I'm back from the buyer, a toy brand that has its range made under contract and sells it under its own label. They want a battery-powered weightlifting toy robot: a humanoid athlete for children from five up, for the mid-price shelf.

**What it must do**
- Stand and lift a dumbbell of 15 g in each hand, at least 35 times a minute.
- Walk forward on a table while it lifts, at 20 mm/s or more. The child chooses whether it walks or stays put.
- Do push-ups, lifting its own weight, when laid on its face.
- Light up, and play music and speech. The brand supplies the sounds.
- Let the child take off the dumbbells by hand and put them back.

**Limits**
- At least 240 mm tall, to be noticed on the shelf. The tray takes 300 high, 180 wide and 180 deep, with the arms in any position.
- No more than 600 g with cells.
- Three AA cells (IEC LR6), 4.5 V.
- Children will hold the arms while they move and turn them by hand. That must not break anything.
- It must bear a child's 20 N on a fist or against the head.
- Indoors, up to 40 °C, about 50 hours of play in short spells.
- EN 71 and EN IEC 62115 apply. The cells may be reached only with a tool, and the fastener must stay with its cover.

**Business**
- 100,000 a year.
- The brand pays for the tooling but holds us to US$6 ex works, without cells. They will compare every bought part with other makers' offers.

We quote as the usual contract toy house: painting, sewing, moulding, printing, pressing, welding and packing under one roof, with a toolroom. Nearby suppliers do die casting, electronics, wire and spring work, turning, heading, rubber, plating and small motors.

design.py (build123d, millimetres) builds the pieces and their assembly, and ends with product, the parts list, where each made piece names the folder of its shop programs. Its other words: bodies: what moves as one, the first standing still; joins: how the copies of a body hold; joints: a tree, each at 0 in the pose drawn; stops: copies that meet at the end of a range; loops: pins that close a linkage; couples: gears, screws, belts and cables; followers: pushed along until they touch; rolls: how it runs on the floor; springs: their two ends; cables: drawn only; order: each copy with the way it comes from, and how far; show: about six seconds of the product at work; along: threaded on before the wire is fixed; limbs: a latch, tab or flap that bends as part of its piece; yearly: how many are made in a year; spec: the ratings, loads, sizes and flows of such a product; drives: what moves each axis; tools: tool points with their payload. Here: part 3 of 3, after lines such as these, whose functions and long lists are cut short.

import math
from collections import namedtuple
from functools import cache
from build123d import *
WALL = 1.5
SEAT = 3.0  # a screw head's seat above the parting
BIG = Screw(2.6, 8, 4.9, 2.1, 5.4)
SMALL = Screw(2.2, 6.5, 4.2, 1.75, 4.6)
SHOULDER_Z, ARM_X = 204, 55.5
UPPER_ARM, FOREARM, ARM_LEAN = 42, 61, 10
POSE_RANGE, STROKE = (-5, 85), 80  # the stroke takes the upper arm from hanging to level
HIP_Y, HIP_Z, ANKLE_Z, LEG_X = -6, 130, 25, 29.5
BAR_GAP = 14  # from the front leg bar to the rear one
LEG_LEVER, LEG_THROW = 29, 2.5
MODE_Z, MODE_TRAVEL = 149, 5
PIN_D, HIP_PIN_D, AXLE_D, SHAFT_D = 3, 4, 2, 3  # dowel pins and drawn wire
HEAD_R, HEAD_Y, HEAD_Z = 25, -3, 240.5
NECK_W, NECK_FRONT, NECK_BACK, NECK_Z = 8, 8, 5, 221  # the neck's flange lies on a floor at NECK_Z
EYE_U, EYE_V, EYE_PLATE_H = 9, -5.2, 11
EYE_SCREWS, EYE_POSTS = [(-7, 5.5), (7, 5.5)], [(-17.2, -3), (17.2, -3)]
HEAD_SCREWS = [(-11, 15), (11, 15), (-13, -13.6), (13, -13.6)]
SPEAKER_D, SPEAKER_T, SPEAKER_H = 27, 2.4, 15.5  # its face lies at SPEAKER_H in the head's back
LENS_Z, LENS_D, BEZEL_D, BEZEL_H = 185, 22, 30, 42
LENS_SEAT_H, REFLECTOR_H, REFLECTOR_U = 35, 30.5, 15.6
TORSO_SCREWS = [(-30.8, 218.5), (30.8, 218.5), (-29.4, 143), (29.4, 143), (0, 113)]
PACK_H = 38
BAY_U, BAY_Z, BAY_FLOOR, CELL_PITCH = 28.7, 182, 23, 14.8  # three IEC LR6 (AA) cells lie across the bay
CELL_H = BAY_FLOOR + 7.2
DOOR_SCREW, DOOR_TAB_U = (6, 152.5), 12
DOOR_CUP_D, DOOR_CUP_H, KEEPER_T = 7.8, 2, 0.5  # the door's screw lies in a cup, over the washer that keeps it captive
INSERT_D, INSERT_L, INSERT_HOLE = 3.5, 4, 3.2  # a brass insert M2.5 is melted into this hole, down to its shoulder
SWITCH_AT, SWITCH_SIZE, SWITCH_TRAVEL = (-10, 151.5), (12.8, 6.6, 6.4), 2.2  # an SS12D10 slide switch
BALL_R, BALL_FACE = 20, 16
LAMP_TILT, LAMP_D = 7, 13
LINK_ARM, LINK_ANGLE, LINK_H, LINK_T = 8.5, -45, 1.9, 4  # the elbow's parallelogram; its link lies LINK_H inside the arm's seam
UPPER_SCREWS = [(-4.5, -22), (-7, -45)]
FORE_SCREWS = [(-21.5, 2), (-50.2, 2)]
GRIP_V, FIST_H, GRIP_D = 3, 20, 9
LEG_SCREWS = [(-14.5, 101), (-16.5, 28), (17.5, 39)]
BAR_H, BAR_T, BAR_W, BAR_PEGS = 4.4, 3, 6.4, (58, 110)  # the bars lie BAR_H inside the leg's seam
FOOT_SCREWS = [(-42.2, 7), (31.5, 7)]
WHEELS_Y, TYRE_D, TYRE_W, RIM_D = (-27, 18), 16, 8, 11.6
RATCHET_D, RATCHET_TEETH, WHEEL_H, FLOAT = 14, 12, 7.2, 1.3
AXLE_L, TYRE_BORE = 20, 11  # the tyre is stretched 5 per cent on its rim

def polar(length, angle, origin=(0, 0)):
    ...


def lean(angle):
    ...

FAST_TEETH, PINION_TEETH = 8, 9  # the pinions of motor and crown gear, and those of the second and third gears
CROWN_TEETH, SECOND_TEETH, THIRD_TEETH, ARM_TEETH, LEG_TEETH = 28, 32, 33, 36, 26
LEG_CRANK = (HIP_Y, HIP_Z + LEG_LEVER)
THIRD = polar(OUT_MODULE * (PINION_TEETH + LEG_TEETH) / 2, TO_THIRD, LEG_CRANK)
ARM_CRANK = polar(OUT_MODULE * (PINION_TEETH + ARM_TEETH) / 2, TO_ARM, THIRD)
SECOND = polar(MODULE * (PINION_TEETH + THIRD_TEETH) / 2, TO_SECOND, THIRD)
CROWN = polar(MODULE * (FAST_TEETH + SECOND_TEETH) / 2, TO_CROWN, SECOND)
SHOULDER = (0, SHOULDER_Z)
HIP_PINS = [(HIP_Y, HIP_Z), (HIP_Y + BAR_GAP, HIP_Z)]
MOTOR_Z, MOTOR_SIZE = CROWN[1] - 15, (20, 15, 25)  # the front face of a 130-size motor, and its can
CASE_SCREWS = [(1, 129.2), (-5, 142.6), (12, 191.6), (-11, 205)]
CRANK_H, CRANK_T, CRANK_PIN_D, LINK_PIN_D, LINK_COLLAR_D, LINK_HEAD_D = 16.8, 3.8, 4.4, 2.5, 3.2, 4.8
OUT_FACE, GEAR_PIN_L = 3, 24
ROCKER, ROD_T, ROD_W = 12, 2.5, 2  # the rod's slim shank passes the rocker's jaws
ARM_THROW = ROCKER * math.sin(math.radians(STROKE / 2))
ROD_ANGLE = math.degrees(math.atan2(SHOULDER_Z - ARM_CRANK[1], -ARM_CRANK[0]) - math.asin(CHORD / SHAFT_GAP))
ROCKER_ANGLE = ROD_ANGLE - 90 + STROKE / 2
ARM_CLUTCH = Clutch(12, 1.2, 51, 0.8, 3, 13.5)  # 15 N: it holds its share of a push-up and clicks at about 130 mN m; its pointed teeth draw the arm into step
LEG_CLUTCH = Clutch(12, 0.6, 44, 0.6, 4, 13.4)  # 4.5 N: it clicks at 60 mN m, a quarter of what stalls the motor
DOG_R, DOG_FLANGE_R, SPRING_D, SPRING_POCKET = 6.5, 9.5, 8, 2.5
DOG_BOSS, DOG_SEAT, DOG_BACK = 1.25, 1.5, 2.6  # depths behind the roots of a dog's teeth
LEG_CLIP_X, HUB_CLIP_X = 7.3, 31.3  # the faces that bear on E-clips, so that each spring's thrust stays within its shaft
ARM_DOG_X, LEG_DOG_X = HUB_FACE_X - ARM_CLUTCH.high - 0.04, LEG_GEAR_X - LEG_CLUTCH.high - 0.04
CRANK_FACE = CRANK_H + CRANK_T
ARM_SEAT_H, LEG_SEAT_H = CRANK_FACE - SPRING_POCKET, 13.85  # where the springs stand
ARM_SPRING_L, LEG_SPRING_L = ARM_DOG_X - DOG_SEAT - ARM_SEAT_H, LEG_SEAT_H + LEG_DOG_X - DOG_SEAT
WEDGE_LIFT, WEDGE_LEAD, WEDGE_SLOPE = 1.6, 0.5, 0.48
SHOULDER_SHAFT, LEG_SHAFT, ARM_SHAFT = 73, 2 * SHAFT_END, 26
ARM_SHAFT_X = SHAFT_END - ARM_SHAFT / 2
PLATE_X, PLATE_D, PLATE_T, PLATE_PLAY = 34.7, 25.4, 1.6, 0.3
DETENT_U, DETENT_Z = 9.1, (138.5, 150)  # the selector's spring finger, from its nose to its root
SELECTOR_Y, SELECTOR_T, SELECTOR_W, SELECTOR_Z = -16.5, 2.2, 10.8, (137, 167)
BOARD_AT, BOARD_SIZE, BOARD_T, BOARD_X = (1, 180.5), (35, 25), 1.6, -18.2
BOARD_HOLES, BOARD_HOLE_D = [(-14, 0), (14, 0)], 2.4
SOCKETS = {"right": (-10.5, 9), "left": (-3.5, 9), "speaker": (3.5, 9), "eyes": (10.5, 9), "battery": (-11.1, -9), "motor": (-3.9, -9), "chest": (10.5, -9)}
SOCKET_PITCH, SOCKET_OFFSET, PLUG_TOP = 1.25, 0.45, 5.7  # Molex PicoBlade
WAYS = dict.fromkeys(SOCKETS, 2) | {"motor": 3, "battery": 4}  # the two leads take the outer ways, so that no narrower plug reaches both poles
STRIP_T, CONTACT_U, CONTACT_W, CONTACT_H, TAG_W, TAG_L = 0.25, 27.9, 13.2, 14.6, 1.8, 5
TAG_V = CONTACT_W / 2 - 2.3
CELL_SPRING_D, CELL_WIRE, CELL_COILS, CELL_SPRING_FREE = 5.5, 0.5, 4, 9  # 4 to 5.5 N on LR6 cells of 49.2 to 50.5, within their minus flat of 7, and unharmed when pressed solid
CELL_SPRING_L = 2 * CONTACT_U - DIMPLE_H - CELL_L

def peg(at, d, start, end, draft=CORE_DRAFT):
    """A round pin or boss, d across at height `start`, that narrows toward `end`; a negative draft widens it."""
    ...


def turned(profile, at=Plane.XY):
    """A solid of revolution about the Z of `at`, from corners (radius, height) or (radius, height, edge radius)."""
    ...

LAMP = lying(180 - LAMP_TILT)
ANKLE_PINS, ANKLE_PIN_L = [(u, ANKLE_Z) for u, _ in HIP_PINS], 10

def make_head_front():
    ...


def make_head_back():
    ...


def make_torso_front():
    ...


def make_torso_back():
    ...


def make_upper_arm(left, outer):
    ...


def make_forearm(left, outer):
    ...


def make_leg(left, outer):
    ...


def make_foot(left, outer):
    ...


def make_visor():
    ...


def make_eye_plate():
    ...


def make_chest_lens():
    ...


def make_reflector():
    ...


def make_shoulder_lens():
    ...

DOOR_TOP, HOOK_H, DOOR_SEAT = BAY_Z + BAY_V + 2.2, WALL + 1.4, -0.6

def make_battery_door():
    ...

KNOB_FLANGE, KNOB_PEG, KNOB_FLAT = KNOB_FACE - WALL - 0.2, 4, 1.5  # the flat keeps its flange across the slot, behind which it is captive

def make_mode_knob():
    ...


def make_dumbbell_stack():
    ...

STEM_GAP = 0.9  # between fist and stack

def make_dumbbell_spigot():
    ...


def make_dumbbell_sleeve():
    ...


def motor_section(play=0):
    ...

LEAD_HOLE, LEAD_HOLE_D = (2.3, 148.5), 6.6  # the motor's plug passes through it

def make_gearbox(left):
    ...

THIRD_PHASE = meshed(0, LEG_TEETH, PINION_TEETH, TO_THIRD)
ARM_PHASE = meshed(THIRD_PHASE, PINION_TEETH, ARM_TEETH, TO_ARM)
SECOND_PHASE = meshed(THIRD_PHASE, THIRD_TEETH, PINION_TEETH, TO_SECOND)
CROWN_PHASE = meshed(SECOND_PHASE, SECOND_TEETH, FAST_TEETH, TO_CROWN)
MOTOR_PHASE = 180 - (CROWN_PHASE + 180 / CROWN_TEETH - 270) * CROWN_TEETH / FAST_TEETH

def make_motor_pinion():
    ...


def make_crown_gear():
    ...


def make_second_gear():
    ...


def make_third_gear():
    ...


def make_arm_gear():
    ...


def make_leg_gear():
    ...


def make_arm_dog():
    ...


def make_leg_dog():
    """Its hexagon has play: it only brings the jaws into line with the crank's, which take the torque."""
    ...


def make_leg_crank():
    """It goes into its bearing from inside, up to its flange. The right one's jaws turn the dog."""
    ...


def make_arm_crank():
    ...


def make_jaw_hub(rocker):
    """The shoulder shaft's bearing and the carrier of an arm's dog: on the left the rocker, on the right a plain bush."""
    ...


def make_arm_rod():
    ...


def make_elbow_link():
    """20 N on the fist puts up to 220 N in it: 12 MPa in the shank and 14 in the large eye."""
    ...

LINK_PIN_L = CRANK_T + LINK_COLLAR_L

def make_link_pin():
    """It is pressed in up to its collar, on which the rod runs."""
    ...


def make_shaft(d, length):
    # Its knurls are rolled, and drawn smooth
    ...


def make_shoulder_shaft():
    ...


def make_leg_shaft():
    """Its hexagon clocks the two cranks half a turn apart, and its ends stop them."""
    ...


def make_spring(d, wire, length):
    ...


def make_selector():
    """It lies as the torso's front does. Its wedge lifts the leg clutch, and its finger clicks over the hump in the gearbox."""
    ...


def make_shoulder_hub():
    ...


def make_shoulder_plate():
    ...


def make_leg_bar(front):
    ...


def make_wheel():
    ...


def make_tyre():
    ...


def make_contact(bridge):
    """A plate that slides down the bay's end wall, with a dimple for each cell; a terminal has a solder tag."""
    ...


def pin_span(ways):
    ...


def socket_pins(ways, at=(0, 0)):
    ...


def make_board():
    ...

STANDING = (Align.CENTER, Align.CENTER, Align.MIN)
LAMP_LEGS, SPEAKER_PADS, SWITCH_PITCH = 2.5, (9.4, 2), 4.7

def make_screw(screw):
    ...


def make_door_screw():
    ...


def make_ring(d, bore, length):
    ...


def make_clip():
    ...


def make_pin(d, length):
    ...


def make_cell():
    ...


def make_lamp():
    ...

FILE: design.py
MOTOR_TAGS = [(u, -MOTOR_SIZE[1] / 2 - 0.6, 2.5 - MOTOR_SIZE[2]) for u in (-4.5, 4.5)]


def make_motor_can():
    with BuildPart() as can:
        extrude(motor_section(), -MOTOR_SIZE[2])
        add([peg((0, 0), 6, 0, 1.6, 0), peg((0, 0), 10, -MOTOR_SIZE[2], -MOTOR_SIZE[2] - 2, 0)])
        with Locations(*MOTOR_TAGS):
            Box(1.6, 1.6, 0.4)
        add(peg((0, 0), AXLE_D + 0.1, -MOTOR_SIZE[2], 2, 0), mode=Mode.SUBTRACT)
        add(peg((0, 0), 13.2, -20, -3, 0), mode=Mode.SUBTRACT)
    return can.part


def make_motor_rotor():
    with BuildPart() as rotor:
        add([peg((0, 0), AXLE_D, 0.1 - MOTOR_SIZE[2], 9.5, 0), peg((0, 0), 12.6, -19.9, -3.1, 0)])
    return rotor.part


def make_speaker():
    with BuildPart() as speaker:
        add(turned([(0, -1.6), (SPEAKER_D / 2 - 1.8, -0.5), (SPEAKER_D / 2 - 1.8, 0), (SPEAKER_D / 2, 0), (SPEAKER_D / 2, -SPEAKER_T), (10.5, -SPEAKER_T), (7, -3.6), (6.5, -6), (0, -6)]))
        with Locations(*[(SPEAKER_PADS[0], s * SPEAKER_PADS[1], -3.2) for s in (1, -1)]):
            Box(2, 2, 1.2)  # solder pads
    return speaker.part


def make_switch_body():
    long, wide, deep = SWITCH_SIZE
    with BuildPart() as body:
        Box(long, wide, deep, align=(Align.CENTER, Align.CENTER, Align.MAX))
        with Locations((0, 0, -2)):
            Box(6 + SWITCH_TRAVEL, 4.6, 2, mode=Mode.SUBTRACT)
        Box(3.6 + SWITCH_TRAVEL, 3.8, 3, mode=Mode.SUBTRACT)
        with Locations(*[(u, 0, -deep - 1.5) for u in (-SWITCH_PITCH, 0, SWITCH_PITCH)]):
            Box(0.7, 1.2, 3)
    return body.part


def make_switch_slider():
    with BuildPart() as slider:
        with Locations((0, 0, -2)):
            Box(6, 4.5, 1.9)
            Box(3.6, 3.6, 6.2, align=STANDING)
    return slider.part


def make_socket(ways):
    with BuildPart() as socket:
        Box(pin_span(ways) + 3, 3.2, 4.2, align=STANDING)
        with Locations((0, 0, 1)):
            Box(pin_span(ways) + 2, 2.2, 4, align=STANDING, mode=Mode.SUBTRACT)
        with Locations((0, 1.2, 1)):
            Box(1, 1, 4, align=STANDING, mode=Mode.SUBTRACT)  # keyway
        add([peg(at, 0.42, 0, -2.3, 0) for at in socket_pins(ways)])
    return socket.part


def make_plug(ways):
    with BuildPart() as plug:
        with Locations((0, 0, 1)):
            Box(pin_span(ways) + 2.02, 2.22, 3.2, align=STANDING)
        with Locations((0, 1.2, 1)):
            Box(0.9, 0.7, 3.2, align=STANDING)
        with Locations((0, 0, 4.2)):
            Box(pin_span(ways) + 3, 3.2, PLUG_TOP - 4.2, align=STANDING)
    return plug.part


# Places
SIDES = {"left": 1, "right": -1}


def side(x, at=(0, 0), angle=0, way=1):
    """A place on an axis along x, turned by `angle` about +x; way = -1 turns the piece over, so that its Z points to -x."""
    return Location(Plane((x, *at), x_dir=(0, *polar(1, angle)), z_dir=(way, 0, 0)))


FRONT, BACK = Location(Plane.XZ), Location(Plane((0, 0, 0), x_dir=(-1, 0, 0), z_dir=(0, 1, 0)))
HEAD = Pos(0, HEAD_Y, HEAD_Z)
ELBOW_AT, POST_AT = polar(UPPER_ARM, -90 - ARM_LEAN, SHOULDER), polar(LINK_ARM, LINK_ANGLE, SHOULDER)
LINK_AT = polar(LINK_ARM, LINK_ANGLE, ELBOW_AT)
GRIP_AT = (ELBOW_AT[0] - FOREARM, ELBOW_AT[1] + GRIP_V)
CRANK_PIN_AT, ROCKER_PIN_AT = polar(ARM_THROW, ROD_ANGLE, ARM_CRANK), polar(ROCKER, ROCKER_ANGLE, SHOULDER)

BAR_X = LEG_X - BAR_H - BAR_T / 2
MOTOR = Pos(0, CROWN[0], MOTOR_Z)
BOARD = Location(Plane((BOARD_X, *BOARD_AT), x_dir=(0, -1, 0), z_dir=(-1, 0, 0)))
SWITCH = BACK * Pos(*SWITCH_AT, PACK_H - WALL)
SPEAKER = HEAD * BACK * Pos(0, 0, SPEAKER_H)
EYE_LAMPS = [HEAD * FRONT * Pos(s * EYE_U, EYE_V, EYE_PLATE_H - 1) * Rot(0, 0, 90) for s in (1, -1)]
CHEST_LAMP = FRONT * Pos(0, LENS_Z, REFLECTOR_H - 1) * Rot(0, 0, 90)
PLUGS = {name: BOARD * Pos(*at, BOARD_T) for name, at in SOCKETS.items()}
HUB_SCREW_X, LINK_X = ARM_X - BALL_FACE + 7.6, ARM_X - LINK_H - LINK_T / 2


def upper_place(s):
    return side(s * ARM_X, SHOULDER, -ARM_LEAN)


def fore_place(s):
    return side(s * ARM_X, ELBOW_AT)


def lamp_place(s):
    return upper_place(s) * LAMP.location * Pos(0, 0, 14.2) * Rot(0, 0, 90)


def limb_screws(place, s, places):
    """A limb's screws go in from its inner side."""
    return [place * Pos(*at, -s * SEAT) * Rot(90 + 90 * s, 0, 0) for at in places]


def contact_place(s, bridge):
    """Against the bay's end wall on the side s of the back's frame."""
    v = BAY_Z + s * (CELL_PITCH / 2 if bridge else -CELL_PITCH)
    return BACK * Location(Plane((s * (CONTACT_U + STRIP_T), v, BAY_FLOOR), x_dir=(0, -s, 0), z_dir=(-s, 0, 0)))


DUMBBELL_ENDS = [Pos(s * ARM_X, *GRIP_AT) * Rot(turn, 0, 0) * Pos(0, 0, FIST_H / 2 + STEM_GAP) for s in SIDES.values() for turn in (0, 180)]
WHEELS = [side(s * LEG_X, (y, TYRE_D / 2), way=s) for s in SIDES.values() for y in WHEELS_Y]
CELL_SPRINGS = [BACK * Pos(0, BAY_Z + k * CELL_PITCH, CELL_H) * Rot(0, 90 if k else -90, 0) * Pos(0, 0, -CONTACT_U) for k in (-1, 0, 1)]
CELLS = [place * Pos(0, 0, CELL_SPRING_L) for place in CELL_SPRINGS]

if __name__ == "__main__":
    big, small, lamp, dog, spring = make_screw(BIG), make_screw(SMALL), make_lamp(), make_arm_dog(), make_spring(SPRING_D, ARM_CLUTCH.wire, ARM_SPRING_L)
    clip, cell_spring = make_clip(), make_spring(CELL_SPRING_D, CELL_WIRE, CELL_SPRING_L)
    stack, spigot, sleeve, wheel, tyre, cell = make_dumbbell_stack(), make_dumbbell_spigot(), make_dumbbell_sleeve(), make_wheel(), make_tyre(), make_cell()
    hub, plate, lens, link, crank = make_shoulder_hub(), make_shoulder_plate(), make_shoulder_lens(), make_elbow_link(), make_leg_crank()
    front_bar, rear_bar, link_pin, socket, plug = make_leg_bar(True), make_leg_bar(False), make_link_pin(), make_socket(2), make_plug(2)
    gear_pin, hip_pin, ankle_pin, elbow_pin = (make_pin(*size) for size in ((AXLE_D, GEAR_PIN_L), (HIP_PIN_D, 60), (PIN_D, ANKLE_PIN_L), (PIN_D, 22)))
    axle, terminal, bridge, sides = make_shaft(AXLE_D, AXLE_L), make_contact(False), make_contact(True), SIDES.values()
    assembly = Compound(children=[
        BACK * make_torso_back(),  # Torso back-1
        FRONT * make_torso_front(),  # Torso front-1
        *[BACK * Pos(*at, SEAT) * big for at in TORSO_SCREWS],  # Torso screw
        FRONT * Pos(0, LENS_Z, LENS_SEAT_H) * make_chest_lens(),  # Chest lens-1
        FRONT * Pos(0, LENS_Z, REFLECTOR_H) * make_reflector(),  # Reflector-1
        CHEST_LAMP * lamp,  # Chest lamp-1
        *[FRONT * Pos(s * REFLECTOR_U, LENS_Z, REFLECTOR_H) * Rot(180, 0, 0) * small for s in sides],  # Reflector screw
        FRONT * Pos(0, MODE_Z, KNOB_FLANGE) * make_mode_knob(),  # Mode knob-1
        BACK * Pos(0, 0, PACK_H) * make_battery_door(),  # Battery door-1
        BACK * Pos(*DOOR_SCREW, PACK_H + DOOR_SEAT) * make_door_screw(),  # Door screw-1
        BACK * Pos(*DOOR_SCREW, PACK_H - DOOR_CUP_H - 0.05) * make_ring(5, 2.46, KEEPER_T),  # Screw keeper-1
        BACK * Pos(*DOOR_SCREW, PACK_H - DOOR_CUP_H - KEEPER_T - 0.1) * make_ring(INSERT_D, 2.5, INSERT_L),  # Door insert-1
        *[place * cell for place in CELLS],  # Cell
        *[contact_place(s, False) * terminal for s in sides],  # Battery terminal
        *[contact_place(s, True) * bridge for s in sides],  # Battery bridge
        *[place * cell_spring for place in CELL_SPRINGS],  # Battery spring
        SWITCH * make_switch_body(),  # Power switch-1
        SWITCH * Pos(SWITCH_TRAVEL / 2, 0, 0) * make_switch_slider(),  # Switch slider-1
        HEAD * FRONT * make_head_front(),  # Head front-1
        HEAD * BACK * make_head_back(),  # Head back-1
        *[HEAD * BACK * Pos(*at, SEAT) * big for at in HEAD_SCREWS],  # Head screw
        HEAD * FRONT * make_visor(),  # Visor-1
        HEAD * FRONT * make_eye_plate(),  # Eye plate-1
        *[place * lamp for place in EYE_LAMPS],  # Eye lamp
        *[HEAD * FRONT * Pos(*at, EYE_PLATE_H) * Rot(180, 0, 0) * small for at in EYE_SCREWS],  # Eye plate screw
        SPEAKER * make_speaker(),  # Speaker-1
        side(0) * make_gearbox(True),  # Gearbox left-1
        side(0) * make_gearbox(False),  # Gearbox right-1
        *[side(SEAT, at) * big for at in CASE_SCREWS],  # Gearbox screw
        MOTOR * make_motor_can(),  # Motor-1
        MOTOR * make_motor_rotor(),  # Motor rotor-1
        MOTOR * Pos(0, 0, 4.8) * Rot(0, 0, MOTOR_PHASE) * make_motor_pinion(),  # Motor pinion-1
        *[side(-GEAR_PIN_L / 2, at) * gear_pin for at in (CROWN, SECOND, THIRD)],  # Gear pin
        side(0, CROWN, CROWN_PHASE) * make_crown_gear(),  # Crown gear-1
        side(0, SECOND, SECOND_PHASE) * make_second_gear(),  # Second gear-1
        side(0, THIRD, THIRD_PHASE) * make_third_gear(),  # Third gear-1
        side(0, ARM_CRANK, ARM_PHASE) * make_arm_gear(),  # Arm gear-1
        side(0, LEG_CRANK) * make_leg_gear(),  # Leg gear-1
        side(ARM_SHAFT_X, ARM_CRANK) * make_shaft(SHAFT_D, ARM_SHAFT),  # Arm shaft-1
        side(0, LEG_CRANK) * make_leg_shaft(),  # Leg shaft-1
        side(0, SHOULDER, -ARM_LEAN) * make_shoulder_shaft(),  # Shoulder shaft-1
        *[side(s * HUB_CLIP_X, SHOULDER, -90 - ARM_LEAN, s) * clip for s in sides],  # Arm clip
        side(LEG_CLIP_X, LEG_CRANK, -90) * clip,  # Leg clip-1
        side(0, ARM_CRANK, ROD_ANGLE) * make_arm_crank(),  # Arm crank-1
        side(CRANK_FACE + 0.1, CRANK_PIN_AT, ROD_ANGLE) * make_arm_rod(),  # Arm rod-1
        side(0, SHOULDER, ROCKER_ANGLE) * make_jaw_hub(True),  # Rocker-1
        *[side(CRANK_H + LINK_PIN_L, at) * link_pin for at in (CRANK_PIN_AT, ROCKER_PIN_AT)],  # Link pin
        side(0, SHOULDER, -ARM_LEAN, -1) * make_jaw_hub(False),  # Shaft bush-1
        *[side(0, LEG_CRANK, 0, s) * crank for s in sides],  # Leg crank
        *[side(s * ARM_DOG_X, SHOULDER, -ARM_LEAN, s) * dog for s in sides],  # Clutch dog
        side(LEG_DOG_X, LEG_CRANK) * make_leg_dog(),  # Leg dog-1
        *[side(s * ARM_SEAT_H, SHOULDER, 0, s) * spring for s in sides],  # Clutch spring
        side(-LEG_SEAT_H, LEG_CRANK) * make_spring(SPRING_D, LEG_CLUTCH.wire, LEG_SPRING_L),  # Leg spring-1
        FRONT * make_selector(),  # Selector-1
        *[side(-30, at) * hip_pin for at in HIP_PINS],  # Hip pin
        BOARD * make_board(),  # Board-1
        *[BOARD * Pos(*at, BOARD_T) * small for at in BOARD_HOLES],  # Board screw
        *[place * socket for name, place in PLUGS.items() if WAYS[name] == 2],  # Socket
        *[place * plug for name, place in PLUGS.items() if WAYS[name] == 2],  # Plug
        PLUGS["motor"] * make_socket(WAYS["motor"]),  # Three-way socket-1
        PLUGS["motor"] * make_plug(WAYS["motor"]),  # Three-way plug-1
        PLUGS["battery"] * make_socket(WAYS["battery"]),  # Four-way socket-1
        PLUGS["battery"] * make_plug(WAYS["battery"]),  # Four-way plug-1
        *[side(0, SHOULDER, -ARM_LEAN, s) * hub for s in sides],  # Shoulder hub
        *[side(0, SHOULDER, LINK_ANGLE, s) * plate for s in sides],  # Shoulder plate
        *[side(s * HUB_SCREW_X, SHOULDER, 0, s) * small for s in sides],  # Hub screw
        upper_place(1) * make_upper_arm(True, True),  # Left upper arm outer-1
        upper_place(1) * make_upper_arm(True, False),  # Left upper arm inner-1
        upper_place(-1) * make_upper_arm(False, True),  # Right upper arm outer-1
        upper_place(-1) * make_upper_arm(False, False),  # Right upper arm inner-1
        *[place * small for s in sides for place in limb_screws(upper_place(s), s, UPPER_SCREWS)],  # Upper arm screw
        *[upper_place(s) * LAMP.location * lens for s in sides],  # Shoulder lens
        *[lamp_place(s) * lamp for s in sides],  # Shoulder lamp
        *[side(s * (LINK_X - LINK_T / 2), POST_AT, -90 - ARM_LEAN, s) * link for s in sides],  # Elbow link
        fore_place(1) * make_forearm(True, True),  # Left forearm outer-1
        fore_place(1) * make_forearm(True, False),  # Left forearm inner-1
        fore_place(-1) * make_forearm(False, True),  # Right forearm outer-1
        fore_place(-1) * make_forearm(False, False),  # Right forearm inner-1
        *[place * small for s in sides for place in limb_screws(fore_place(s), s, FORE_SCREWS)],  # Forearm screw
        *[side(s * ARM_X - 11, at) * elbow_pin for s in sides for at in (ELBOW_AT, LINK_AT)],  # Elbow pin
        *[place * stack for place in DUMBBELL_ENDS],  # Dumbbell stack
        *[place * spigot for place in DUMBBELL_ENDS[::2]],  # Dumbbell spigot
        *[place * sleeve for place in DUMBBELL_ENDS[1::2]],  # Dumbbell sleeve
        side(LEG_X) * make_leg(True, True),  # Left leg outer-1
        side(LEG_X) * make_leg(True, False),  # Left leg inner-1
        side(-LEG_X) * make_leg(False, True),  # Right leg outer-1
        side(-LEG_X) * make_leg(False, False),  # Right leg inner-1
        *[place * big for s in sides for place in limb_screws(side(s * LEG_X), s, LEG_SCREWS)],  # Leg screw
        *[side(s * BAR_X, (HIP_Y, 0)) * front_bar for s in sides],  # Front leg bar
        *[side(s * BAR_X, (HIP_Y + BAR_GAP, 0)) * rear_bar for s in sides],  # Rear leg bar
        side(LEG_X) * make_foot(True, True),  # Left foot outer-1
        side(LEG_X) * make_foot(True, False),  # Left foot inner-1
        side(-LEG_X) * make_foot(False, True),  # Right foot outer-1
        side(-LEG_X) * make_foot(False, False),  # Right foot inner-1
        *[place * big for s in sides for place in limb_screws(side(s * LEG_X), s, FOOT_SCREWS)],  # Foot screw
        *[side(s * LEG_X, at, 0, -s) * ankle_pin for s in sides for at in ANKLE_PINS],  # Ankle pin
        *[place * wheel for place in WHEELS],  # Wheel
        *[place * tyre for place in WHEELS],  # Tyre
        *[place * axle for place in WHEELS],  # Axle
    ])


# The product: its pieces, bodies and joints, and the order of assembly

def copies(name, *numbers):
    return [f"{name}-{k}" for k in numbers]


def made(material, finish, *names):
    return {name: {"folder": name.lower().replace(" ", "_"), "material": material, "finish": finish} for name in names}


def halves(limb):
    return [f"{side} {limb} {half}" for side in ("Left", "Right") for half in ("outer", "inner")]


def bought(kind, *names, **more):
    return {name: {"bought": kind, **more} for name in names}


def hinge(name, on, moves, x, at, travel=None, axis=(1, 0, 0), **more):
    return {"name": name, "type": "hinge", "on": on, "moves": moves, "at": [x, *at], "axis": list(axis), **({"range": list(travel)} if travel else {}), **more}


def slide(name, on, moves, at, axis, travel, **more):
    return {"name": name, "type": "slide", "on": on, "moves": moves, "at": list(at), "axis": list(axis), "range": list(travel), **more}


def put(names, way=None, travel=40, **more):
    return {"put": [names] if isinstance(names, str) else names, **({"from": list(way), "travel": travel} if way else {}), **more}


def group(name, *steps):
    return {"group": name, "steps": list(steps)}


LEFT, RIGHT, AHEAD, BEHIND, UP, DOWN = (1, 0, 0), (-1, 0, 0), (0, -1, 0), (0, 1, 0), (0, 0, 1), (0, 0, -1)
HIP_SWING = math.degrees(math.asin(LEG_THROW / LEG_LEVER))
WALK, LIFT, LEG_RATIO = 720, 540, ARM_TEETH / LEG_TEETH  # degrees of the arm crank with the knob down, and with it up
LOST_STEP = 5  # a wheel rolls this far back before it has shifted onto its tooth and locked
STRIDE = 2 * (2 * (HIP_Z - ANKLE_Z) * LEG_THROW / LEG_LEVER - LOST_STEP)  # the way that one turn of the leg crank gives
ENGAGED = {"left arm pose": 0, "right arm pose": 0, "leg slip": 0}  # all three clutches
WHITE, NATURAL, BLACK = "#f4f4f7 plastic", "#ebe8dc plastic", "#141414 plastic"
MOTOR_NAME, SWITCH_NAME = "130-size brushed DC motor 4.5 V 0.4 A 11500 rpm with knurled shaft and suppression capacitors", "slide switch SS12D10 30 V 2 A"

pieces = {
    **made("ABS", WHITE, "Torso back", "Torso front", "Head front", "Head back", "Battery door", "Mode knob", "Reflector", *halves("upper arm"), *halves("forearm"), *halves("leg")),
    **made("ABS", "#827d78 plastic", *halves("foot"), "Eye plate"),
    **made("ABS", BLACK, "Dumbbell stack", "Dumbbell spigot", "Dumbbell sleeve"),
    **made("ABS", "#3c3f44 plastic", "Gearbox left", "Gearbox right", "Rear leg bar"),
    **made("PC", "clear", "Chest lens", "Shoulder lens"),
    **made("PC", "#5f8ba3 clear plastic", "Visor"),
    **made("acetal (POM)", NATURAL, "Motor pinion", "Crown gear", "Second gear", "Third gear", "Arm gear", "Leg gear", "Arm crank", "Arm rod", "Rocker", "Shaft bush", "Leg crank",
           "Front leg bar", "Selector", "Shoulder hub", "Shoulder plate", "Elbow link", "Wheel"),
    **made("PA6", NATURAL, "Clutch dog", "Leg dog"),  # nylon slides on acetal, where acetal would seize
    **made("rubber", "black rubber", "Tyre"),
    **made("cold-heading steel C10C", "nickel", "Arm shaft", "Leg shaft", "Shoulder shaft", "Axle", "Link pin"),
    **made("stainless steel 304", "stainless steel", "Clutch spring", "Leg spring"),
    **made("steel DC01", "nickel", "Battery terminal", "Battery bridge"), **made("spring steel", "nickel", "Battery spring"),
    **made("FR4", "green", "Board"),
    **bought("TAPPING 2.6x8", "Torso screw", "Head screw", "Gearbox screw", "Leg screw", "Foot screw"),
    **bought("TAPPING 2.2x6.5", "Reflector screw", "Eye plate screw", "Board screw", "Hub screw", "Upper arm screw", "Forearm screw"),
    **bought("ISO7045 M2.5x6", "Door screw"), **bought("INSERT M2.5x4", "Door insert"),
    **bought("nylon retaining washer for M2.5", "Screw keeper", material="PA6", finish=NATURAL, grams=0.01),
    **bought("DIN6799 2.3", "Arm clip", "Leg clip"),
    **bought("ISO2338 2x24", "Gear pin"), **bought("ISO2338 3x10", "Ankle pin"), **bought("ISO2338 3x22", "Elbow pin"),
    **bought("hardened dowel pin ISO 8734 4x60", "Hip pin", material="steel", finish="steel", grams=5.9),
    **bought("CELL AA", "Cell", grams=23),
    **bought("LED 3", "Eye lamp", "Shoulder lamp", finish="#38b6ff plastic"), **bought("LED 3", "Chest lamp", finish="#ff7fc0 plastic"),
    **bought(MOTOR_NAME, "Motor", material="steel", finish="zinc steel", grams=12), **bought(MOTOR_NAME, "Motor rotor", material="steel", finish="steel", grams=6),
    **bought("speaker 27 mm 8 ohm 0.25 W", "Speaker", material="steel", finish="zinc steel", grams=5),
    **bought(SWITCH_NAME, "Power switch", material="steel", finish="zinc steel", grams=1.2), **bought(SWITCH_NAME, "Switch slider", material="PA6", finish=BLACK, grams=0.2),
    **bought("PicoBlade 1.25 mm connector, header with 2 terminals, 1 A", "Socket", material="PA6", finish=NATURAL, grams=0.1),
    **bought("PicoBlade 1.25 mm connector, plug with 2 crimp terminals, 1 A", "Plug", material="PA6", finish=NATURAL, grams=0.1),
    **bought("PicoBlade 1.25 mm connector, header with 3 terminals, 1 A", "Three-way socket", material="PA6", finish=NATURAL, grams=0.13),
    **bought("PicoBlade 1.25 mm connector, 3-way plug with 2 crimp terminals, 1 A", "Three-way plug", material="PA6", finish=NATURAL, grams=0.12),
    **bought("PicoBlade 1.25 mm connector, header with 4 terminals, 1 A", "Four-way socket", material="PA6", finish=NATURAL, grams=0.16),
    **bought("PicoBlade 1.25 mm connector, 4-way plug with 2 crimp terminals, 1 A", "Four-way plug", material="PA6", finish=NATURAL, grams=0.14),
}

bodies = {"frame": ["Torso back-1"], "rotor": ["Motor rotor-1", "Motor pinion-1"], "crown gear": ["Crown gear-1"], "second gear": ["Second gear-1"], "third gear": ["Third gear-1"],
          "arm crank": ["Arm gear-1", "Arm shaft-1", "Arm crank-1", "Link pin-1"], "arm rod": ["Arm rod-1"],
          "shoulder shaft": ["Shoulder shaft-1", "Rocker-1", "Link pin-2", "Shaft bush-1", "Clutch spring-1", "Clutch spring-2", "Arm clip-1", "Arm clip-2"],
          "leg gear": ["Leg gear-1"], "leg crank": ["Leg shaft-1", "Leg crank-1", "Leg crank-2", "Leg spring-1", "Leg clip-1"], "leg dog": ["Leg dog-1"],
          "selector": ["Selector-1", "Mode knob-1"], "switch": ["Switch slider-1"]}
joints = [
    # The one motor turns the arm crank and, through the third gear, the leg gear.
    hinge("arm crank", "frame", "arm crank", 0, ARM_CRANK, after=ENGAGED),
    hinge("third gear", "frame", "third gear", 0, THIRD),
    hinge("second gear", "frame", "second gear", 0, SECOND),
    hinge("crown gear", "frame", "crown gear", 0, CROWN),
    hinge("motor", "frame", "rotor", 0, (CROWN[0], MOTOR_Z), axis=UP),
    hinge("leg gear", "frame", "leg gear", 0, LEG_CRANK),
    # With the knob down the dog holds this joint shut, up to its slipping torque; with the knob up the gear runs free.
    hinge("leg slip", "leg gear", "leg crank", 0, LEG_CRANK, holds_by=["Leg dog-1", "Leg gear-1"], after={"mode": MODE_TRAVEL}),
    hinge("arm rod", "arm crank", "arm rod", CRANK_FACE + ROD_T / 2, CRANK_PIN_AT),
    hinge("shoulders", "frame", "shoulder shaft", 0, SHOULDER, (0, STROKE), RIGHT),
    slide("mode", "frame", "selector", (0, SELECTOR_Y - 1, MODE_Z), UP, (0, MODE_TRAVEL), holds_by=["Selector-1", "Gearbox left-1"]),
    slide("leg clutch", "leg crank", "leg dog", (LEG_DOG_X, *LEG_CRANK), RIGHT, (0, WEDGE_LIFT)),
    slide("power", "frame", "switch", SWITCH.position, LEFT, (0, SWITCH_TRAVEL), holds_by=["Switch slider-1", "Power switch-1"]),
]
loops = [{"between": ["arm rod", "shoulder shaft"], "at": [CRANK_FACE + ROD_T / 2, *ROCKER_PIN_AT], "axis": LEFT}]
stops = [{"joint": "mode", "at": at, "between": ["Selector-1", "Gearbox left-1"]} for at in (0, MODE_TRAVEL)]
stops += [{"joint": "power", "at": at, "between": ["Switch slider-1", "Power switch-1"]} for at in (0, SWITCH_TRAVEL)]
followers = [{"joint": "leg clutch", "between": ["Leg dog-1", "Selector-1"], "toward": -1}, {"joint": "detent", "between": ["detent", "Gearbox left-1"], "toward": -1}]
springs = [{"copy": "Leg spring-1", "from": ["leg crank", [-LEG_SEAT_H, *LEG_CRANK]], "to": ["leg dog", [LEG_DOG_X - DOG_SEAT, *LEG_CRANK]]}]
joins = [[*pair, "press"] for pair in (
    ("Motor pinion-1", "Motor rotor-1"), ("Arm gear-1", "Arm shaft-1"), ("Arm crank-1", "Arm shaft-1"), ("Link pin-1", "Arm crank-1"), ("Link pin-2", "Rocker-1"),
    ("Rocker-1", "Shoulder shaft-1"), ("Shaft bush-1", "Shoulder shaft-1"), ("Leg crank-1", "Leg shaft-1"), ("Leg crank-2", "Leg shaft-1"), ("Mode knob-1", "Selector-1"),
    ("Hip pin-1", "Gearbox left-1"), ("Hip pin-1", "Gearbox right-1"), ("Hip pin-2", "Gearbox left-1"), ("Hip pin-2", "Gearbox right-1"), ("Power switch-1", "Torso back-1"),
    ("Screw keeper-1", "Door screw-1"))]
joins.append(["Door insert-1", "Torso back-1", "press"])  # it is melted in
joins += [[f"Battery {kind}-{k}", "Torso back-1", "press"] for kind in ("terminal", "bridge") for k in (1, 2)]  # by their barbs
SPRUNG_PLATES = {"Battery bridge-2": RIGHT, "Battery bridge-1": LEFT, "Battery terminal-2": RIGHT}  # at the minus ends, and the way that each faces
joins += [[f"Battery spring-{k}", plate, "solder"] for k, plate in enumerate(SPRUNG_PLATES, 1)]
joins += [["Eye lamp-1", "Eye plate-1", "glue"], ["Eye lamp-2", "Eye plate-1", "glue"], ["Chest lamp-1", "Reflector-1", "glue"]]
sockets = copies("Socket", 1, 2, 3, 4, 5) + ["Three-way socket-1", "Four-way socket-1"]
plugs = copies("Plug", 1, 2, 3, 4, 5) + ["Three-way plug-1", "Four-way plug-1"]
joins += [join for housing, header in zip(plugs, sockets) for join in ([header, "Board-1", "solder"], [housing, header, "press"])]
limb_steps, dumbbell_steps, rolling = [], [], []

# Each side has an arm with its dumbbell, and a leg with two one-way wheels.
for k, (name, s) in enumerate(SIDES.items(), 1):
    two, outward, inward = (2 * k - 1, 2 * k), (s, 0, 0), (-s, 0, 0)
    half = lambda limb, which: f"{name.title()} {limb} {which}-1"
    pair = lambda limb: [half(limb, "outer"), half(limb, "inner")]
    upper, fore, link, dog, leg, bar, foot = (f"{name} {part}" for part in ("upper arm", "forearm", "elbow link", "dog", "leg", "rear bar", "foot"))
    leg_screws, stems = copies("Leg screw", 3 * k - 2, 3 * k - 1, 3 * k), [f"Dumbbell spigot-{k}", f"Dumbbell sleeve-{k}"]
    bodies |= {upper: pair("upper arm") + copies("Upper arm screw", *two) + [f"{part}-{k}" for part in ("Shoulder hub", "Hub screw", "Shoulder lens", "Shoulder lamp")],
               fore: pair("forearm") + [copy for part in ("Forearm screw", "Elbow pin", "Dumbbell stack") for copy in copies(part, *two)] + stems,
               link: [f"Elbow link-{k}"], dog: [f"Clutch dog-{k}"], leg: pair("leg") + leg_screws + [f"Front leg bar-{k}"], bar: [f"Rear leg bar-{k}"],
               foot: pair("foot") + copies("Foot screw", *two) + copies("Ankle pin", *two)}
    joints += [hinge(f"{name} arm pose", "shoulder shaft", upper, s * ARM_X, SHOULDER, POSE_RANGE, RIGHT, holds_by=[f"Clutch dog-{k}", f"Shoulder hub-{k}"]),
               slide(f"{name} clutch", "shoulder shaft", dog, (s * ARM_DOG_X, *SHOULDER), inward, (0, ARM_CLUTCH.high)),
               hinge(f"{name} elbow", upper, fore, s * ARM_X, ELBOW_AT, POSE_RANGE),
               hinge(link, "frame", link, s * LINK_X, POST_AT, POSE_RANGE, RIGHT),
               hinge(f"{name} hip", "frame", leg, s * BAR_X, HIP_PINS[0], (-HIP_SWING, HIP_SWING)),
               hinge(f"{name} ankle", leg, foot, s * BAR_X, ANKLE_PINS[0], (-HIP_SWING, HIP_SWING)),
               hinge(bar, "frame", bar, s * BAR_X, HIP_PINS[1], (-HIP_SWING, HIP_SWING))]
    loops += [{"between": [link, fore], "at": [s * LINK_X, *LINK_AT], "axis": LEFT}, {"between": [bar, foot], "at": [s * BAR_X, *ANKLE_PINS[1]], "axis": LEFT},
              {"between": [leg, "leg crank"], "type": "slot", "at": [s * BAR_X, LEG_CRANK[0], LEG_CRANK[1] + s * LEG_THROW], "axis": LEFT, "along": UP}]
    # These stops stand on the torso, just outside the stroke: an arm that was set forward or back by hand meets one and is clicked into step again.
    stops += [{"joint": f"{name} arm pose", "at": at, "between": [half("upper arm", "inner"), f"Shoulder plate-{k}"]} for at in POSE_RANGE]
    followers.append({"joint": f"{name} clutch", "between": [f"Clutch dog-{k}", f"Shoulder hub-{k}"], "toward": -1})
    springs.append({"copy": f"Clutch spring-{k}", "from": ["shoulder shaft", [s * ARM_SEAT_H, *SHOULDER]], "to": [dog, [s * (ARM_DOG_X - DOG_SEAT), *SHOULDER]]})
    joins += [[f"Shoulder lamp-{k}", f"Shoulder lens-{k}", "glue"], [*stems, "snap"]]
    for n, end, y, stem, way in zip(two, ("front", "rear"), WHEELS_Y, stems, (UP, DOWN)):
        wheel = f"{name} {end} wheel"
        bodies[wheel] = [f"Wheel-{n}", f"Tyre-{n}", f"Axle-{n}"]
        # The wheel turns only at the rear of its slot: at the front it lies on the foot's fixed tooth
        joints.append(slide(wheel, foot, wheel, (s * LEG_X, y, TYRE_D / 2), AHEAD, (0, FLOAT), about=LEFT, holds_by="load") | {"type": "turn-slide"})
        stops += [{"joint": f"{wheel}.slide", "at": at, "between": [f"Axle-{n}", half("foot", "inner")]} for at in (0, FLOAT)]
        rolling.append([f"{wheel}.turn", f"Tyre-{n}"])
        dumbbell_steps += [group(f"dumbbell end {n}", put(stem), put(f"Dumbbell stack-{n}", way, 10)), put(f"@dumbbell end {n}", way, 20)]
        joins += [[f"Tyre-{n}", f"Wheel-{n}", "press"], [f"Axle-{n}", f"Wheel-{n}", "press"], [f"Dumbbell stack-{n}", stem, "weld"]]
        limb_steps.append(group(wheel, put(f"Wheel-{n}"), put(f"Tyre-{n}", inward, 15), put(f"Axle-{n}", inward, 25)))
    limb_steps += [
        group(leg, put(half("foot", "outer")), put(copies("Ankle pin", *two), inward, 15), put(f"@{name} front wheel", inward), put(f"@{name} rear wheel", inward),
              put([f"Front leg bar-{k}", f"Rear leg bar-{k}"], inward, 15), put(half("foot", "inner"), inward), put(copies("Foot screw", *two), inward),
              put(half("leg", "inner"), inward), put(half("leg", "outer"), outward), put(leg_screws, inward)),
        put(f"@{leg}", outward, 60), put(f"Clutch spring-{k}", outward, 20), put(f"Clutch dog-{k}", outward, 20),
        group(f"{name} lamp", put(f"Shoulder lens-{k}"), put(f"Shoulder lamp-{k}", (0, *polar(1, -LAMP_TILT - ARM_LEAN)), 15)),
        group(f"{name} arm", put(f"Shoulder hub-{k}"), put(f"Shoulder plate-{k}", outward, 20), put(half("upper arm", "inner"), outward), put(f"Hub screw-{k}", outward),
              put(f"Elbow link-{k}", outward, 15), put(f"@{name} lamp", outward, 20), put(half("upper arm", "outer"), outward), put(copies("Upper arm screw", *two), inward),
              put(copies("Elbow pin", *two), outward), put(half("forearm", "outer"), outward), put(half("forearm", "inner"), inward, 12), put(copies("Forearm screw", *two), inward)),
        put(f"@{name} arm", outward), put(f"Arm clip-{k}", (0, *polar(1, 90 - ARM_LEAN)), 15)]

# Gears, journals, the selector's wedge and the teeth and jaws of the three dogs get silicone grease as they go in.
order = [
    put("Gearbox right-1"), put(copies("Gear pin", 1, 2, 3), LEFT), put("Selector-1", LEFT),
    group("leg clutch", put("Leg crank-2"), put("Leg shaft-1", LEFT, 15), put("Leg spring-1", LEFT), put("Leg dog-1", LEFT), put("Leg gear-1", LEFT), put("Leg clip-1", UP, 10)),
    put("@leg clutch", LEFT, 45),
    group("arm gear", put("Arm gear-1"), put("Arm shaft-1", LEFT)), put("@arm gear", LEFT), put("Crown gear-1", LEFT), put("Third gear-1", LEFT), put("Leg crank-1", LEFT, 15),
    group("motor", put(["Motor-1", "Motor rotor-1"]), put("Motor pinion-1", UP, 10)), put("@motor", LEFT), put("Second gear-1", LEFT),
    put("Gearbox left-1", LEFT), put(copies("Gearbox screw", 1, 2, 3, 4), LEFT), put("Arm crank-1", LEFT, 15),
    group("shoulder shaft", put("Shoulder shaft-1"), put("Rocker-1", LEFT)), put("@shoulder shaft", LEFT, 60), put("Shaft bush-1", RIGHT),
    put("Arm rod-1", LEFT, 10), put(copies("Link pin", 1, 2), LEFT, 15), put(copies("Hip pin", 1, 2), LEFT, 50), put("Mode knob-1", AHEAD, 15),
    group("board", put("Board-1"), put(sockets, RIGHT, 10)), put("@board", RIGHT, 15), put(copies("Board screw", 1, 2), RIGHT, 15),
    *limb_steps, put(plugs, RIGHT, 6),
    *[group(f"contact {k}", put(plate), put(f"Battery spring-{k}", way, 10)) for k, (plate, way) in enumerate(SPRUNG_PLATES.items(), 1)],
    group("back", put("Torso back-1"), put("Battery terminal-1", BEHIND, 25), *[put(f"@contact {k}", BEHIND, 25) for k in (1, 2, 3)],
          put(["Power switch-1", "Switch slider-1"], AHEAD, 45), put("Door insert-1", BEHIND, 10)),
    put("@back", BEHIND, 60),
    group("front", put("Torso front-1"), put("Chest lens-1", BEHIND, 50), put("Reflector-1", BEHIND), put("Chest lamp-1", BEHIND), put(copies("Reflector screw", 1, 2), BEHIND)),
    put("@front", AHEAD, 100), put(copies("Torso screw", 1, 2, 3, 4, 5), BEHIND),
    group("face", put("Head front-1"), put("Visor-1", BEHIND, 45), put("Eye plate-1", BEHIND), put(copies("Eye lamp", 1, 2) + copies("Eye plate screw", 1, 2), BEHIND)),
    put("@face", AHEAD), group("helmet back", put("Head back-1"), put("Speaker-1", AHEAD)), put("@helmet back", BEHIND), put(copies("Head screw", 1, 2, 3, 4), BEHIND),
    put(copies("Cell", 1, 2, 3), BEHIND, 25), put("Screw keeper-1", BEHIND, 10),
    put("Battery door-1", turn={"at": [0, PACK_H, DOOR_TOP], "axis": LEFT, "angle": 25}, path=[[0, 0.4, -1.2], [0, 20, 0]]), put("Door screw-1", BEHIND, 15),
    *dumbbell_steps,
]


# Wiring

def lead(finish, *corners):
    """A lead along corners (x, y, z), rounded to BEND; a corner that rides on an arm names it as well."""
    carriers, points = [c[3] if len(c) > 3 else "frame" for c in corners], [Vector(*c[:3]) for c in corners]
    ways = [(b - a).normalized() for a, b in zip(points, points[1:])]
    through = [(carriers[0], points[0], ways[0])]
    for body, point, a, b in zip(carriers[1:], points[1:], ways, ways[1:]):
        reach = BEND * lean(a.get_angle(b) / 2)
        through += [(body, point - a * reach, a), (body, point + b * reach, b)]
    through.append((carriers[-1], points[-1], ways[-1]))
    return {"d": LEAD_D, "finish": finish, "through": [[body, [round(v, 2) for v in point], [round(v, 3) for v in way]] for body, point, way in through]}


def spot(place, *at):
    return tuple((place * Pos(*at)).position)


def plug_end(name, pole, x=-29.2):
    """A lead's end in its plug, and its first corner at about that x; pole is -1 for plus and 1 for minus."""
    end = spot(PLUGS[name], pole * pin_span(WAYS[name]) / 2, 0, PLUG_TOP)
    return [end, (x - pole * PAIR, *end[1:])]


def twin(name, corners, end, **first):
    """Two leads side by side from a plug; each corner gives the way from the middle to the minus lead."""
    apart = lambda pole, at, way: tuple(Vector(*at) + Vector(*way).normalized() * pole * PAIR)
    return [lead(finish, *plug_end(name, pole, **first), *[apart(pole, *corner) for corner in corners], *end(pole)) for pole, finish in POLES.items()]

def shoulder_leads(name, corners, **first):
    s, arm = SIDES[name], f"{name} upper arm"
    post = [((s * (PLATE_X - 3), *POST_AT), (0, -1, -1)), ((s * (ARM_X + 6.5), *POST_AT), (0, -1, -1)), ((s * (ARM_X + 9), 4, SHOULDER_Z + 5), (0, -1, 0))]
    return twin(name, corners + post, lambda pole: [(*spot(lamp_place(s), pole * LAMP_LEGS / 2, 0, h), arm) for h in (-11, -3.8)], **first)


def neck_way(name, x, y, z):
    """Under the right clutch at height z, up behind the gearbox at y, and through the neck at x."""
    start = spot(PLUGS[name], 0, 0, 0)[1] + 4.5
    return [(at, RIGHT) for at in ((-29.2, start, z), (-28.6, y, z + 0.5), (-18, y - 0.5, 206), (x, 8.5, 211), (x, 1, 211), (x, 1, NECK_Z + 9))]


def head_loop(s, y):
    """Slack round the inside of the head at y, first toward the side s."""
    return [((s * u, y, HEAD_Z + v), (0, s, 0)) for u, v in ((7, -5), (14.5, 1), (9, 9.5), (-10, 9.5))]


LEAD_D, PAIR, BEND, POLES = 0.8, 0.45, 2.9, {-1: "#c81e1e plastic", 1: BLACK}  # 28 AWG
TAGS = [spot(contact_place(s, False), TAG_V, 1 - TAG_L, STRIP_T / 2) for s in (1, -1)]
SWITCH_PINS = [spot(SWITCH, u, 0, -SWITCH_SIZE[2] - 2.8) for u in (SWITCH_PITCH, 0)]
motor_tag = lambda pole: spot(MOTOR, *MOTOR_TAGS[pole > 0])
eye_leg = lambda k, pole, h: spot(EYE_LAMPS[k], pole * LAMP_LEGS / 2, 0, h)

# One rail, VBAT: three AA cells, 4.5 V, 0.5 A in use. Plus runs from its terminal through the power switch, which cuts everything, to the four-way plug J5,
# MOSFET Q4, which guards against reversed cells, and the 0.75 A resettable fuse F1. The voice chip U1 holds the sounds and runs the sequence.
# Motor, 0.2 to 0.4 A and 1.2 A stalled: its own resettable fuse F2, which holds 0.35 A and trips at 0.7 A, MOSFET Q1 with diode D1, the three-way plug J6,
# two leads through the gearbox's right wall. Speaker, 8 ohm, 0.33 A at its peaks: U1's two PWM outputs, the bridge Q2 and Q5 to Q7, plug J3, two leads up the neck.
# MOSFET Q3 flashes the five lamps, 10 mA each through their resistors: the eyes in parallel on plug J4, up the neck;
# the shoulders on J1 and J2, through the hollow posts, with a loop in each shoulder; the chest on J7.
# Each part gets its leads and plug on the bench, and the plug is passed through the post or wall. Loops let the shells of torso and head lie open beside the gearbox.
cables = [
    lead(POLES[-1], TAGS[0], (*TAGS[0][:2], 158), (-22, 23.4, 152.5), (SWITCH_PINS[0][0], 23.4, SWITCH_AT[1]), SWITCH_PINS[0]),
    lead(POLES[-1], *plug_end("battery", -1), (-27.5, 12, 160), (-21, 8, 140), (-19, 17, 140), (-19, 18, 150.6), (-17, 22.2, 150.6), (SWITCH_PINS[1][0], 22.2, 150.6), SWITCH_PINS[1]),
    lead(POLES[1], *plug_end("battery", 1, -28.3), (-28, 8.5, 164), (-21, 10, 157), (-21, 19.6, 159), (-22, 19.6, 184), (-24, *TAGS[1][1:]), TAGS[1]),
    *twin("motor", [((-28.9, 4.4, 166), AHEAD), ((-21.5, *LEAD_HOLE), AHEAD)], lambda pole: [(motor_tag(pole)[0], LEAD_HOLE[0] - pole * PAIR, LEAD_HOLE[1]), motor_tag(pole)]),
    *twin("chest", [((-28.8, -12.5, 176), (-1, 0, -1)), ((-22, -20.5, 179), (-1, -1, 0)),
                    *[((x, -26.4, z), AHEAD) for x, z in ((-12, 173), (11, 173), (17, LENS_Z), (12, 197), (-12, 197))], ((-14, -26.2, LENS_Z), (0, -1, -1))],
          lambda pole: [spot(CHEST_LAMP, -pole * LAMP_LEGS / 2, v, -3.3) for v in (6, 0)]),
    *shoulder_leads("right", [], x=3 - PLATE_X),
    *shoulder_leads("left", [((-28.8, 17.5, 192.6), RIGHT), ((-22, 17.2, 203), UP), ((25, 17.2, 203), UP), ((PLATE_X - 3, 14, 193), (0, -1, -1))]),
    *twin("speaker", neck_way("speaker", -4, 15, 192.5) + head_loop(1, 2), lambda pole: [spot(SPEAKER, SPEAKER_PADS[0], pole * SPEAKER_PADS[1], h) for h in (-10.5, -3.8)]),
    *twin("eyes", neck_way("eyes", 4, 12.8, 193.5) + head_loop(-1, -2.5), lambda pole: [eye_leg(0, -pole, h) for h in (-9, -3.8)]),
    *[lead(finish, eye_leg(0, -pole, -2.5), eye_leg(1, -pole, -2.5)) for pole, finish in POLES.items()],
]

product = {
    "name": "Athlete toy robot",
    "yearly": 100000,
    "pieces": pieces, "bodies": bodies, "joins": joins, "joints": joints, "loops": loops, "stops": stops, "followers": followers, "springs": springs, "cables": cables, "order": order,
    "couples": [{"follows": "third gear", "drive": "arm crank", "ratio": -ARM_TEETH / PINION_TEETH, "between": ["Third gear-1", "Arm gear-1"]},
                {"follows": "second gear", "drive": "third gear", "ratio": -THIRD_TEETH / PINION_TEETH, "between": ["Second gear-1", "Third gear-1"]},
                {"follows": "crown gear", "drive": "second gear", "ratio": -SECOND_TEETH / FAST_TEETH, "between": ["Crown gear-1", "Second gear-1"]},
                {"follows": "motor", "drive": "crown gear", "ratio": -CROWN_TEETH / FAST_TEETH, "between": ["Motor pinion-1", "Crown gear-1"]},
                {"follows": "leg gear", "drive": "third gear", "ratio": -PINION_TEETH / LEG_TEETH, "between": ["Leg gear-1", "Third gear-1"]}],
    "rolls": {"along": AHEAD, "wheels": rolling},
    "limbs": [{"name": "detent", "of": "Selector-1", "box": [[DETENT_U - 1.5, SELECTOR_Z[0] - 1, 16], [12, DETENT_Z[1] - 0.2, 19]],
               "at": [DETENT_U, SELECTOR_Y - 1, DETENT_Z[1]], "axis": BEHIND, "range": [0, 3.5]}],
    # 0.8 mN m at 8400 rpm and 3 mN m stalled, through 205 : 1 at 60 per cent. It turns in the negative sense, which lifts on the linkage's slower half.
    "drives": [{"joint": "arm crank", "by": ["Motor-1", "Motor rotor-1"], "rated": 0.098, "peak": 0.36, "speed": 245}],
    "tools": [{"on": f"{name.title()} forearm outer-1", "at": [s * ARM_X, *GRIP_AT], "payload_kg": 0.015} for name, s in SIDES.items()],
    "show": [{"light": True, "move": ENGAGED, "seconds": 0.2},
             {"move": {**ENGAGED, "arm crank": -WALK, "roll": WALK * LEG_RATIO / 360 * STRIDE}, "seconds": 3, "steady": True},
             {"move": {**ENGAGED, "arm crank": -WALK, "mode": MODE_TRAVEL}, "seconds": 0.5},
             {"move": {**ENGAGED, "arm crank": -WALK - LIFT, "mode": MODE_TRAVEL, "leg slip": LIFT * LEG_RATIO}, "seconds": 2.3, "steady": True}],
    # A child's hand gives 20 N.
    "spec": {"size": [157, None, 267], "grams": 450, "volts": 4.5,
             "work": [{"drive": "arm crank", "by": "motor", "out": "shoulders", "travel": STROKE, "newtons": 130, "rated": 98}],
             "loads": [{"on": f"{name.title()} forearm outer-1", "newtons": 1.85, "way": BEHIND, "at": [s * ARM_X, *GRIP_AT]} for name, s in SIDES.items()]
             + [{"on": "Left forearm outer-1", "newtons": 20, "way": DOWN, "at": [ARM_X, *GRIP_AT]}, {"on": "Head front-1", "newtons": 20, "way": BEHIND, "at": [0, HEAD_Y - HEAD_R, HEAD_Z]}]},
}
